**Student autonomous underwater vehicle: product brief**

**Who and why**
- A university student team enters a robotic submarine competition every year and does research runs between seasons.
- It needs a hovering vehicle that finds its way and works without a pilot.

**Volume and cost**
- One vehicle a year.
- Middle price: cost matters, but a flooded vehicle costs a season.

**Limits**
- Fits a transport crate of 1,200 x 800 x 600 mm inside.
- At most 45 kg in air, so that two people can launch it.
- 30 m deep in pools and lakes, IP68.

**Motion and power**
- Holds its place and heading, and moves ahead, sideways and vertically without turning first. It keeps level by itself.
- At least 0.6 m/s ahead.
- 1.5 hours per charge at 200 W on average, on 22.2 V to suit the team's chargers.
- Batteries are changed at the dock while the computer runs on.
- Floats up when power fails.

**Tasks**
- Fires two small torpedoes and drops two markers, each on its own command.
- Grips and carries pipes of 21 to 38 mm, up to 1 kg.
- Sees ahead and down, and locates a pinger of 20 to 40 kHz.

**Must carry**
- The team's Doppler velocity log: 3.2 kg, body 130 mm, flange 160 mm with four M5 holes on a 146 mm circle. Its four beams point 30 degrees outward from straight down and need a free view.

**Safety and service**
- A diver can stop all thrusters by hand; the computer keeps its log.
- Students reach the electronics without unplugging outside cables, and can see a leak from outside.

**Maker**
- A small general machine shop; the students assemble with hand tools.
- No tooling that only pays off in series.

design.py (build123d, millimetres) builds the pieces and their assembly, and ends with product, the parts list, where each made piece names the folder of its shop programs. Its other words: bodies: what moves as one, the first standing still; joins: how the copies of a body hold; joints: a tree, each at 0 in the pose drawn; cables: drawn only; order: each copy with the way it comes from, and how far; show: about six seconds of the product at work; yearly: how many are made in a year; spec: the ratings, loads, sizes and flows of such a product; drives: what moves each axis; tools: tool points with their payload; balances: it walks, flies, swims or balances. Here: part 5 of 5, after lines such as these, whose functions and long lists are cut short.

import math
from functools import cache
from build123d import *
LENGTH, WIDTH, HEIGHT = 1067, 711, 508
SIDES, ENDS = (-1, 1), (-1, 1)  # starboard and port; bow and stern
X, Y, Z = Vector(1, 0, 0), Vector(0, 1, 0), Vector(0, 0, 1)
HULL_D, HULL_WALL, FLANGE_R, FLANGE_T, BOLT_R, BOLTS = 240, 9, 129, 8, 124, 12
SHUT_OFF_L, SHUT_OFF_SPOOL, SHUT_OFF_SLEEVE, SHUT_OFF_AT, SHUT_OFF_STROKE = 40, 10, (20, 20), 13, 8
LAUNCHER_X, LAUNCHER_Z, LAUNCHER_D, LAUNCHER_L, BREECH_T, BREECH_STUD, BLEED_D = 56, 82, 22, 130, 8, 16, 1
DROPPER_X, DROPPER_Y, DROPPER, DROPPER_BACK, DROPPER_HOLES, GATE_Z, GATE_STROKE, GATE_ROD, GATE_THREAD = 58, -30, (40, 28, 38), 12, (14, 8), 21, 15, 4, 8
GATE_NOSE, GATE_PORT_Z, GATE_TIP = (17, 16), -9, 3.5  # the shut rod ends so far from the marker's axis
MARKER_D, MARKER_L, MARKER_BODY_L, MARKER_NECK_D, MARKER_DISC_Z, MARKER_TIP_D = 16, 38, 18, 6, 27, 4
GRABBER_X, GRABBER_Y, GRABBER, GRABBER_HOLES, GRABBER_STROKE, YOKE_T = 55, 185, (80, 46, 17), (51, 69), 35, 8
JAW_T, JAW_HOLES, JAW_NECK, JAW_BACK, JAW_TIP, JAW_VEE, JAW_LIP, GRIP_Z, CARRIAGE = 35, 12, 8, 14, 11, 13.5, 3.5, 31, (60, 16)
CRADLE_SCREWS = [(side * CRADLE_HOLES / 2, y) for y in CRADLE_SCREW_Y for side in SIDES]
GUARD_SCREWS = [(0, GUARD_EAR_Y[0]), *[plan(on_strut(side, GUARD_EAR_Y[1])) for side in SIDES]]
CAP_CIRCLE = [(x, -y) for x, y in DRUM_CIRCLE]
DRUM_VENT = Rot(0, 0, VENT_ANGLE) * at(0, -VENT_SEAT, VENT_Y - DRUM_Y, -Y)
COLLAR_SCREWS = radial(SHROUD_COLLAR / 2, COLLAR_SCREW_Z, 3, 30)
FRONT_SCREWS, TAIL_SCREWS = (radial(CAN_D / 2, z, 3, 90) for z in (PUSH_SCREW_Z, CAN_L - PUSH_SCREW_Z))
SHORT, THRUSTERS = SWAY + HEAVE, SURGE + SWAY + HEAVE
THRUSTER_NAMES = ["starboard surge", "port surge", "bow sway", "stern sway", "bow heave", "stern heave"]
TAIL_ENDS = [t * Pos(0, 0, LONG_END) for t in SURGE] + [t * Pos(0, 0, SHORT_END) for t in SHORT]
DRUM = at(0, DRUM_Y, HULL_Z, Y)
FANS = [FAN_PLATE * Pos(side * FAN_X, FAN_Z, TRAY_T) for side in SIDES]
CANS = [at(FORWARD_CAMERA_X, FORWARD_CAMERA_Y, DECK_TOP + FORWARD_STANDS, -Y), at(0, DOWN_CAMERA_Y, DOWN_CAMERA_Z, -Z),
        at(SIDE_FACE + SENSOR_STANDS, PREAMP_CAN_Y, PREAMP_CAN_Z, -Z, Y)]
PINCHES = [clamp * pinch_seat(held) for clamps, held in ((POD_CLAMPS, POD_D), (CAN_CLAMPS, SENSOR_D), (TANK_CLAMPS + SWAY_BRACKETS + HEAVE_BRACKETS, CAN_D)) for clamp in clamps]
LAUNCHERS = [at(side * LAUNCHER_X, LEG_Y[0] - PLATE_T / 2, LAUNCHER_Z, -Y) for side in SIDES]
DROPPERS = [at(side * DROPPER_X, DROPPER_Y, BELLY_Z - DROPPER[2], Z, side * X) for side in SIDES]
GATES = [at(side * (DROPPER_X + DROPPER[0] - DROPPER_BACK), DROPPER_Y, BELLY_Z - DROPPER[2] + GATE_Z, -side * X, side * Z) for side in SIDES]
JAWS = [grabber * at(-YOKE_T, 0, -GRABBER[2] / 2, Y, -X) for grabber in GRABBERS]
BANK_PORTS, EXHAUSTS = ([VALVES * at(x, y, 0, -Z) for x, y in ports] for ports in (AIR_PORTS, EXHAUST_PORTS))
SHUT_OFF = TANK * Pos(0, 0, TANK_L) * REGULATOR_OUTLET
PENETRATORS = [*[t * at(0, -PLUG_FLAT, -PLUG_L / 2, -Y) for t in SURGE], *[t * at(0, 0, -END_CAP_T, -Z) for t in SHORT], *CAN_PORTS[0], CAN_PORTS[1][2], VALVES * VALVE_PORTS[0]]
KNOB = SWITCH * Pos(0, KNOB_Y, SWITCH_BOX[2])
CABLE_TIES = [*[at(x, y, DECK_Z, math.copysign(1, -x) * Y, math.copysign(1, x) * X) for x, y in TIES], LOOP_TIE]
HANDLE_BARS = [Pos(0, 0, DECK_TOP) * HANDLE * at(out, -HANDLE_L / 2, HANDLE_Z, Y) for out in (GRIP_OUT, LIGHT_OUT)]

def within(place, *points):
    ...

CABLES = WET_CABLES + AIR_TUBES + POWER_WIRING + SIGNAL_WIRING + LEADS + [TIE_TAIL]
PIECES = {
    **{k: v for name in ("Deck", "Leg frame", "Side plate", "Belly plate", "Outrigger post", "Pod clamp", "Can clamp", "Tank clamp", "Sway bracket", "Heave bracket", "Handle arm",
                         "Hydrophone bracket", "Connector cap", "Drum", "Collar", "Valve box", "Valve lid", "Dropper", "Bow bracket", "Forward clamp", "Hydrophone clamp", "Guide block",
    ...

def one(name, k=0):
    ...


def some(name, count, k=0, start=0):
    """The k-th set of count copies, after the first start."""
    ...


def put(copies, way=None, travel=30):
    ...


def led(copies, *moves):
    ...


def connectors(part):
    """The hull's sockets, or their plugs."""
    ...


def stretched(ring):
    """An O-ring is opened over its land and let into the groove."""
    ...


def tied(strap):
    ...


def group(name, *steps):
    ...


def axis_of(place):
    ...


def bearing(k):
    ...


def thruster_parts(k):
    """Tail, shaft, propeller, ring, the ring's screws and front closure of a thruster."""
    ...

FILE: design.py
def thruster_steps(k):
    place, name = THRUSTERS[k], THRUSTER_NAMES[k]
    aft, across = axis_of(place), place.x_axis.direction
    housing, shaft, prop, ring, ring_screws, closure = thruster_parts(k)
    fix_ring = [put(screw, axis_of(place * seat), 12) for screw, seat in zip(ring_screws, COLLAR_SCREWS)] if k < 2 else [put(ring_screws, aft, 60)]
    closure_screws = [put(screw, axis_of(place * seat), 12) for screw, seat in zip(some("Closure screw", 6, k), FRONT_SCREWS + TAIL_SCREWS)]
    return [
        group(name + " shaft", put(shaft), put(one("E-clip", k), -across, 12), put(bearing(2 * k + 1), -aft, 80)),
        group(name + " tail", put(housing), stretched(one("Thruster O-ring", 2 * k + 1)), put(f"@{name} shaft", aft, 100), put(bearing(2 * k), -aft, 20), put(one("Bearing shim", k), -aft, 10),
              put(one("Coupling hub", 2 * k + 1), -aft, 10), put(one("Set screw", 2 * k + 1), across, 10),
              *[put(part, aft, 50) for part in (one("Shaft seal", 2 * k), one("Seal spacer", k), one("Shaft seal", 2 * k + 1))], put(ring, aft, 80), *fix_ring,
              put(one("Propeller pin", k), across, 14), put(prop, aft, 45), put(one("Propeller washer", k), aft, 25), put(one("Propeller nut", k), aft, 25)),
        group(name + " motor", put([one("Motor case", k), one("Motor rotor", k)]), put(one("Coupling hub", 2 * k), aft, 10), put(one("Set screw", 2 * k), place.y_axis.direction, 10)),
        group(name + " closure", put(closure), stretched(one("Thruster O-ring", 2 * k)), put(one("Penetrator", k), axis_of(PENETRATORS[k]), 12), *[put(one("Nose", k), -aft, 32)] * (k < 2)),
        group(name, put(one("Motor can", k)), put(f"@{name} motor", -aft, 110), put(some("Motor screw", 3, k), aft, 50), put(one("Coupling disc", k), aft, 35), put(f"@{name} tail", aft, 40),
              *closure_screws[3:], put(one("Motor plug", k), -aft, 25), put(f"@{name} closure", -aft, 20), *closure_screws[:3]),
    ]


def pod_steps(k):
    name = ("starboard pod", "port pod")[k]
    return [
        group(name + " front", put(one("Pod cap", 2 * k)), stretched(one("Pod O-ring", 2 * k)), put(one("Power socket", 2 + k), -Y, 12), put(one("Pod sled", k), Y, 20),
              put(some("Pod sled screw", 2, k), Y, 320), put(one("Leak probe", k), -X, 30), put(one("Pod board", k), Z, 50), put(some("Pod board screw", 4, k), Z, 50),
              put(one("Pack cushion", k), Z, 70), put(one("Battery pack", k), Z, 70), *[tied(strap) for strap in some("Pack strap", 2, k)]),
        group(name + " rear", put(one("Pod cap", 2 * k + 1)), stretched(one("Pod O-ring", 2 * k + 1)), put(one("Pod relief valve", k), Y, 12), put(one("Pack pad", k), -Y, 20)),
        group(name, put(one("Pod tube", k)), put(f"@{name} rear", Y, 70), put(f"@{name} front", -Y, 320)),
    ]


def can_steps(k):
    name, out, up = ("forward camera", "down camera", "hydrophone can")[k], axis_of(CANS[k]), CANS[k].y_axis.direction
    load = [put(one("Camera", k), up, 40), put(some("Camera screw", 2, k), -up, 20), put(one("Camera lead plug", k), -out, 10)] if k < 2 else [
        put(some("Shelf standoff", 2), up, 30), put(some("Shelf nut", 2), -up, 10), put("Hydrophone board-1", up, 30), put(some("Hydrophone board screw", 2), up, 30)]
    return [
        group(name + " cap", put(one("Sensor cap", k)), stretched(one("Can O-ring", 2 * k)), put([one("Penetrator", 6 + k), one("Vent plug", k + 1) if k < 2 else one("Penetrator", 9)], -out, 12),
              put(one("Sensor sled", k), out, 20), put(some("Sled screw", 2, k), out, 70), *load),
        group(name + " window", put(one("Window", k)), stretched(one("Can O-ring", 2 * k + 1))),
        group(name, put(one("Sensor can", k)), put(f"@{name} window", out, 12), put(one("Bezel", k), out, 15), put(f"@{name} cap", -out, 110)),
    ]


def pinch(*numbers):
    return [put(one("Pinch screw", k), axis_of(PINCHES[k]), 20) for k in numbers]


def tray_steps(k):
    first, count = [(0, 8), (8, 4), (12, 8), (20, 8)][k]
    boards = [["Merge board-1", "Power board-1"], ["Computer-1"], some("Thruster board", 2), ["Sensor board-1", "Thruster board-3"]][k]
    below = [[], [], [put(some("Serial standoff", 4), -Z, 10), put(some("Bay screw", 4), Z, 15), put("Serial board-1", -Z, 10), put(some("Serial nut", 4), -Z, 10)],
             [put("Disk-1", -Z, 10), put(some("Bay screw", 4, 1), Z, 15)]][k]
    return group(f"tray {k + 1}", put(one("Rack tray", k)), *below, put(some("Standoff", count, start=first), Z, 12), put(boards, Z, 12), put(some("Board screw", count, start=first), Z, 45))


def beam_steps(level):
    steps = [step for k, side in enumerate(SIDES, 2 * level) for step in (put(one("Rack beam", k), side * X, 20), put(some("Bulkhead screw", 2, k), side * X, 25))]
    return steps + [put(f"@tray {2 * level + k + 1}", Z, 180) for k in range(2)] + [put(some("Tray screw", 8, level), Z, 20)]


TIE_COPIES = [*some("Cable tie", len(CABLE_TIES)), "Red tie-1"]
ORDER = [
    *[step for k in range(6) for step in thruster_steps(k)],
    *[step for k in range(2) for step in pod_steps(k)],
    *[step for k in range(3) for step in can_steps(k)],
    *[tray_steps(k) for k in range(4)],
    group("fans", put("Fan plate-1"), *[put([one("Fan frame", k), one("Fan rotor", k)], -Y, 10) for k in range(2)], put(some("Fan screw", 4), -Y, 30),
          put(some("Fan nut", 4), Y, 10)),
    group("rack", put("Rack beam-1"), put(some("Rack bulkhead", 2), X, 20), *beam_steps(0)[1:], *beam_steps(1), put("Wire duct-1", Z, 20), put(some("Duct screw", 2), Z, 25),
          put(some("Duct strap", 2), Z, 10), put(some("Strap screw", 4), Z, 15), put("Inertial unit-1", Z, 20), put(some("Inertial unit screw", 2), Z, 20),
          put(some("Inertial unit nut", 2), -Z, 8), put("@fans", Y, 30), put(some("Fan plate screw", 4), Y, 20)),
    group("drum", put("Drum-1"), put("Hull O-ring-1", -Y, 10), put("Vent plug-1", axis_of(DRUM * DRUM_VENT), 20), put("Display housing-1", Z, 20), put(some("Display screw", 2), Z, 20),
          put(["Display-1", "Start button-1", "Display feed-through-1"], Z, 30), put("Feed-through nut-1", -Z, 10)),
    group("switch", put("Switch box-1"), put("Reed switch-1", -Y, 40)),
    group("hull bow", put("Connector cap-1"), put([*connectors("socket"), "Depth sensor-1", "Temperature sensor-1"], -Y, 45), put("@rack", Y, 30), put(some("Bonded seal", 4), -Y, 30),
          put(some("Beam screw", 4), -Y, 50), put("@switch", Y, 100), put(some("Switch screw", 2), -Y, 25)),
    *[group(f"collar {k + 1}", put(one("Collar", k)), stretched(one("Collar O-ring", k)), put(one("Hull O-ring", k + 1), end * Y, 10)) for k, end in enumerate(ENDS)],
    group("hull tube", put("Hull tube-1"), put("@collar 1", -Y, 25), put("@collar 2", Y, 25), put("Stern cap-1", Y, 10), put(some("Hull screw", BOLTS, 1, len(CAP_CIRCLE)), Y, 20)),
    group("kill knob", put("Kill knob-1"), put("Magnet-1", -Z, 10), stretched("Knob O-ring-1")),
    group("air supply", put("Air tank-1"), put("Regulator-1", -Y, 20), put(["Shut-off valve-1", "Shut-off sleeve-1"], -Z, 10), put("Air fitting-1", -Z, 10)),
    group("valve box", put("Valve box-1"), put(some("Air fitting", 6, start=1), -Z, 10), put(some("Exhaust valve", len(EXHAUSTS)), -Z, 10), put(["Penetrator-11", "Box relief valve-1"], -Y, 12), put("Valve bank-1", Z, 50),
          put(some("Bank screw", 2), Z, 55), put(some("Valve standoff", 2), Z, 50), put("Valve board-1", Z, 40), put(some("Valve board screw", 2), Z, 45), put("Leak probe-3", Z, 50), put("Lid O-ring-1", Z, 10),
          put("Valve lid-1", Z, 10), put(some("Lid screw", 6), Z, 15)),
    *[step for k, side in enumerate(SIDES) for step in (
        group(f"torpedo {k + 1}", put(one("Torpedo", k)), stretched(one("Torpedo O-ring", k))),
        group(f"dropper {k + 1}", put(one("Dropper", k)), put([one("Gate cylinder", k), one("Gate rod", k)], side * X, 30), put(one("Air fitting", 7 + k), Y, 10)),
        group(f"jaw {k + 1}", put([one("Grabber cylinder", k), one("Grabber rods", k)]), put(one("Jaw", k), -side * X, 70), put(some("Jaw screw", 2, k), -side * X, 20)))],
    group("bow leg", put("Leg frame-1"), put("Bow float-1", -Y, 20), put("Heave bracket-1", -Y, 90), put(some("Heave screw", 2), -Y, 90), put("Can clamp-1", Y, 20), put(some("Down clamp screw", 2), -Y, 95),
          put("@down camera", -Z, 160), *pinch(5)),
    group("stern leg", put("Leg frame-2"), put("Heave bracket-2", Y, 20), put(some("Heave screw", 2, 1), Y, 20), put("Hydrophone bracket-1", -Z, 20),
          put(some("Hydrophone bracket screw", 2), -Z, 20)),
    group("starboard side", put("Side plate-1"), put(some("Tank clamp", 2), -X, 20), put(some("Tank clamp screw", 4), -X, 20), put("@air supply", -Y, 200), *pinch(7, 8)),
    group("port side", put("Side plate-2"), put(["@valve box"], X, 20), put(some("Valve box screw", 2), X, 95), put("Hydrophone clamp-1", X, 20), put(some("Port side screw", 2), X, 20),
          put("@hydrophone can", -Z, 160), *pinch(6)),
    group("belly", put("Belly plate-1"), put("Velocity log-1", -Z, 130), put(some("Log screw", 4), -Z, 20), *[put(f"@{name} {k}", -Z, 20) for name in ("dropper", "jaw") for k in (1, 2)],
          put(some("Dropper screw", 4), Z, 20), put(some("Guide rod", 2), X, 240), put("Guide block-1", -X, 40), put("Guide block-2", X, 40), put(some("Grabber screw", 4), -Z, 50),
          put("Air fitting-10", -X, 10), put("Y fitting-1", X, 10), *[put(block, Z, 125) for block in some("Log float", 2)]),
    group("handle", put("Handle arm-1"), put(["Handle grip-1", "Status light-1"], axis_of(HANDLE_BARS[0]), 20), put("Handle arm-2", axis_of(HANDLE_BARS[0]), 20),
          *[put(some("Handle screw", 2, k), axis_of(HANDLE_BARS[0]) * end, 20) for k, end in enumerate(ENDS)]),
    group("deck", put("Deck-1"), put(["Cradle-1", *some("Outrigger post", 2), *some("Pod clamp", 4), "Forward clamp-1"], Z, 20), put(some("Cradle screw", len(CRADLE_SCREWS)), Z, 20), put("@handle", Z, 20),
          put([*some("Fitting screw", 10), *some("Pod clamp screw", 8)], -Z, 20), put(["Bow bracket-1", "Sway bracket-1", *some("Trim foam", 2)], -Z, 50),
          put([*some("Deck screw", 3, start=12), *some("Stern screw", 2)], Z, 20),
          put(some("Foam washer", 4), -Z, 10), put(some("Foam screw", 4), -Z, 95), put(some("Outrigger", 2), Z, 20), put(some("Outrigger washer", 4), Z, 10),
          put(some("Outrigger screw", 4), Z, 25)),
    put("@belly"), put("@starboard side", Z, 150), put("@port side", Z, 150), put(some("Belly screw", 6), -Z, 20),
    put("@bow leg", Z, 250), put(some("Leg screw", 6), -Y, 95), put("@stern leg", Y, 30), put(some("Leg screw", 6, 1), Y, 20),
    *[step for k in range(4) for step in (put(one("Hydrophone", k), -Z, 14), put(one("Hydrophone nut", k), Z, 10))],
    put("@deck", Z, 120), put(some("Deck screw", 12), Z, 20),
    put("@bow heave", Z, 220), put("@stern heave", Z, 220), put("@bow sway", X, 150), put("@stern sway", X, 150), *pinch(9, 10, 11, 12),
    put("Guard-1", Z, 60), put(some("Guard screw", len(GUARD_SCREWS)), Z, 20),
    put("@starboard surge", Z, 40), put("@port surge", Z, 40), put(some("Outrigger washer", 4, 1), -Z, 10), put(some("Outrigger screw", 4, 1), -Z, 25),
    put("@hull bow", Z, 120), put(some("Cap foot screw", 4), -Z, 210), put("@drum", Y, 500), led(some("Hull screw", len(CAP_CIRCLE)), -55 * Y, 260 * Z),
    put("@hull tube", Y, 380), led(some("Hull screw", BOLTS, start=len(CAP_CIRCLE)), -173 * Y, 260 * Z),
    put(some("Launcher", 2), -Y, 150), led(some("Launcher nut", 2), 12 * Y, -80 * Z), led(some("Check valve", 2), 6 * Y, -80 * Z),
    put(connectors("plug"), -Y, 22), put("@forward camera", -Y, 110), *pinch(4), *[tied(tie) for tie in TIE_COPIES],
    put("@starboard pod", Y, 330), put("@port pod", Y, 330), *pinch(0, 1, 2, 3), put(some("Power plug", 2, 1), -Y, 22),
    # Torpedoes and markers are loaded with the air shut off and the kill knob out
    put("@torpedo 1", -Y, 130), put("@torpedo 2", -Y, 130),
    *[put(one("Marker", k), -Z, MARKER_L) | {"aside": {one("Gate rod", k): [side * (MARKER_D / 2 - GATE_TIP), 0, 0]}} for k, side in enumerate(SIDES)], put("@kill knob", Z, 20),
]

SIDE_NAMES = ("starboard", "port")
BODIES = {"vehicle": ["Deck-1"], "kill knob": ["Kill knob-1", "Magnet-1", "Knob O-ring-1"], "air shut-off": ["Shut-off sleeve-1"]}
JOINTS = [{"name": "kill knob", "type": "slide", "on": "vehicle", "moves": "kill knob", "at": KNOB.position, "axis": Z, "range": [0, 20], "comes_out": True, "holds_by": ["Knob O-ring-1", "Switch box-1"]},
          {"name": "air shut-off", "type": "slide", "on": "vehicle", "moves": "air shut-off", "at": SHUT_OFF.position, "axis": Z, "range": [0, SHUT_OFF_STROKE],
           "holds_by": ["Shut-off sleeve-1", "Shut-off valve-1"]}]
DRIVES = []
JOINS = [["Collar-1", "Hull tube-1", "glue"], ["Collar-2", "Hull tube-1", "glue"], ["Magnet-1", "Kill knob-1", "glue"], ["Display-1", "Display housing-1", "glue"],
         ["Start button-1", "Display housing-1", "glue"], *[[tie, "Deck-1", "tie"] for tie in TIE_COPIES],
         ["Bow float-1", "Leg frame-1", "glue"], ["Log float-1", "Belly plate-1", "glue"], ["Log float-2", "Log float-1", "glue"],
         *[[one("Pod clamp", k), one("Pod tube", k // 2), "clamp"] for k in range(4)],
         *[[clamp, one("Sensor can", k), "clamp"] for k, clamp in enumerate(["Forward clamp-1", "Can clamp-1", "Hydrophone clamp-1"])],
         *[[clamp, "Air tank-1", "clamp"] for clamp in some("Tank clamp", 2)], *[[one("Pack pad", k), one("Pod cap", 2 * k + 1), "glue"] for k in range(2)],
         *[[one("Pack cushion", k), one("Pod sled", k), "glue"] for k in range(2)],
         *[[one("Leak probe", k), held, "glue"] for k, held in enumerate(["Pod sled-1", "Pod sled-2", "Valve box-1"])],
         *[[one("Pack strap", k), one(held, k // 2), "tie"] for k in range(4) for held in ("Pod sled", "Battery pack")],
         *[[bracket, one("Motor can", k), "clamp"] for k, bracket in enumerate(["Bow bracket-1", "Sway bracket-1", *some("Heave bracket", 2)], 2)]]


# On 22.2 V the motors turn at 2900 rpm under their rated torque, and their drivers chop the current at 5 A, which is 0.3 N m. A short thruster gives about 22 N at 0.17 N m.
# At 0.72 m/s and rated torque the surge pair gives about 52 N against 45 N of drag.
MOTOR_RPM = 2900


def driven(name, copies, by, rated, peak, speed, **joint):
    BODIES[name] = copies
    JOINTS.append({"name": name, "on": "vehicle", "moves": name, **joint})
    DRIVES.append({"joint": name, "by": by, "rated": rated, "peak": peak, "speed": speed})


for k, name in enumerate(THRUSTER_NAMES):
    housing, shaft, prop, *_ = thruster_parts(k)
    turning = [shaft, prop, *[copy for part in ("Bearing inner ring", "Coupling hub", "Set screw") for copy in some(part, 2, k)],
               *[one(part, k) for part in ("Motor rotor", "Coupling disc", "Bearing shim", "E-clip", "Propeller pin", "Propeller washer", "Propeller nut")]]
    driven(name, turning, [one("Motor case", k), one("Motor rotor", k)], 0.19, 0.3, 6 * MOTOR_RPM, type="hinge", at=TAIL_ENDS[k].position, axis=axis_of(THRUSTERS[k]))
    # The seals are drawn as fitted, and bring their own oversize; the bearings are a light push on the shaft's j5 journal, the aft one against the clip
    JOINS += [*[[ring, shaft, "press"] for ring in some("Bearing inner ring", 2, k)], *[[part, housing, "press"] for part in some("Shaft seal", 2, k) + some("Bearing outer ring", 2, k)]]

for k, (side, name) in enumerate(zip(SIDES, SIDE_NAMES)):
    driven(name + " jaw", [one("Grabber rods", k), one("Jaw", k), *some("Jaw screw", 2, k)], [one("Grabber cylinder", k), one("Grabber rods", k)], 80, 80, 100,
           type="slide", at=JAWS[k].position, axis=-side * X, range=[0, GRABBER_STROKE])
    driven(name + " gate", [one("Gate rod", k)], [one("Gate cylinder", k), one("Gate rod", k)], 34, 34, 100, type="slide", at=GATES[k].position, axis=side * X, range=[0, GATE_STROKE])
    BODIES |= {name + " fan": [one("Fan rotor", k)], name + " torpedo": [one("Torpedo", k), one("Torpedo O-ring", k)], name + " marker": [one("Marker", k)]}
    JOINTS += [{"name": name + " fan", "type": "hinge", "on": "vehicle", "moves": name + " fan", "at": FANS[k].position, "axis": Y},
               {"name": name + " torpedo", "type": "slide", "on": "vehicle", "moves": name + " torpedo", "at": LAUNCHERS[k].position, "axis": -Y, "range": [0, 260], "comes_out": True,
                "holds_by": [one("Torpedo O-ring", k), one("Launcher", k)]},
               {"name": name + " marker", "type": "slide", "on": "vehicle", "moves": name + " marker", "at": DROPPERS[k].position, "axis": -Z, "range": [0, 55], "comes_out": True,
                "after": {name + " gate": GATE_STROKE}, "holds_by": [one("Gate rod", k), one("Marker", k)]}]


def turns(surge=(0, 0), sway=(0, 0), heave=(0, 0), fans=0, **tools):
    move = dict(zip(THRUSTER_NAMES, (360 * n for n in surge + sway + heave))) | {f"{name} fan": 360 * fans for name in SIDE_NAMES}
    return move | {f"{name} {tool}": value for tool, value in tools.items() for name in SIDE_NAMES}


product = {
    "name": "Student autonomous underwater vehicle",
    "yearly": 1,
    "pieces": PIECES,
    "bodies": BODIES,
    "joins": JOINS,
    "joints": JOINTS,
    "drives": DRIVES,
    "tools": [{"on": "Jaw-1", "at": [0, GRABBER_Y, GRIP_Z], "payload_kg": 1}],
    "balances": True,
    # Rails. Pods: 2 x 22.2 V, 8.5 Ah, fused at 30 A, joined on the merge board; one alone bears the peak of 33 A. Motor rail: 22.2 V, 19 A rated, 30 A peak, through two soft-starting
    # transistor switches in series, each held on or grounded by its own changeover reed ("kill switch"); the merge board fuses each thruster board's feed at 15 A.
    # A pod's own electronics run only while a plug closes the loop in its socket.
    # System rail: 22.2 V, fused at 10 A, to the power board, which gives 12 V 5 A (computer, and from it disk, cameras and inertial unit: 3.1 A), 12 V 2 A (fans, status light),
    # 5 V 2 A (serial board, and from it sensor board, hydrophone board and the valve board's logic) and 22.2 V 1 A (velocity log). Hydrophone board, the valve board's logic, display and status light each have a polyfuse.
    # Thruster board 1 drives starboard surge and bow sway, board 2 bow heave and port surge, board 3 stern sway and stern heave: 3.2 A each, limited to 5 A, on the cables of those names.
    # The valve board drives the five solenoids from the motor rail (1 A, "valves"). It and the pod boards read the leak probes, also with the knob out. The sensor board reads depth, temperature and start button and drives display and status light.
    # Pods, thruster boards, valve board, sensor board, velocity log, hydrophones and the state of the motor rail reach the serial board, each on its own cable; that board, cameras,
    # inertial unit and tether reach the computer. The tether's plug is a blank while the vehicle runs free.
    # A cable of several cores is drawn as one, and ends where its plug sits on a board
    "cables": CABLES,
    "order": ORDER,
    "show": [
        {"move": turns(heave=(3, 3), fans=2), "seconds": 1, "steady": True},
        {"move": turns((-4, 4), heave=(4, 4), fans=4), "seconds": 1.3, "steady": True},
        {"move": turns((-2, 6), (2, -2), (5, 5), 6), "seconds": 1, "steady": True},
        {"move": turns((-2, 6), (5, 1), (6, 6), 8, torpedo=260, gate=GATE_STROKE), "seconds": 1, "steady": True},
        {"move": turns((-3, 7), (5, 1), (7, 7), 10, marker=55, jaw=GRABBER_STROKE), "seconds": 0.8},
        {"move": turns((-5, 9), (6, 2), (3, 3), 12), "seconds": 1, "steady": True},
        {"move": {"kill knob": 20, "air shut-off": SHUT_OFF_STROKE}, "seconds": 0.4},
    ],
    "spec": {"size": [WIDTH, LENGTH, HEIGHT], "grams": 39500, "volts": 22.2, "watts": 200, "ip": 68, "run_hours": 1.5,
             "flows": [{"of": "air", "bar": 6, "in": within(launcher, (0, 0, -BREECH_STUD - 12))[0], "out": within(launcher, (5, 5, BREECH_T + 6))[0], "bore": 2} for launcher in LAUNCHERS],
             # The 3 bar of 30.5 m of water press on the housings from outside, not from inside
             "loads": [*[{"in": one(name), "bar": 3} for name in ("Hull tube", "Drum", "Pod tube", "Motor can", "Sensor can", "Valve box")], {"in": "Launcher-1", "bar": 6},
                       *[{"on": tail_copy, "newtons": 34, "way": [0, -1, 0]} for tail_copy in some("Surge tail", 2)]]},
}
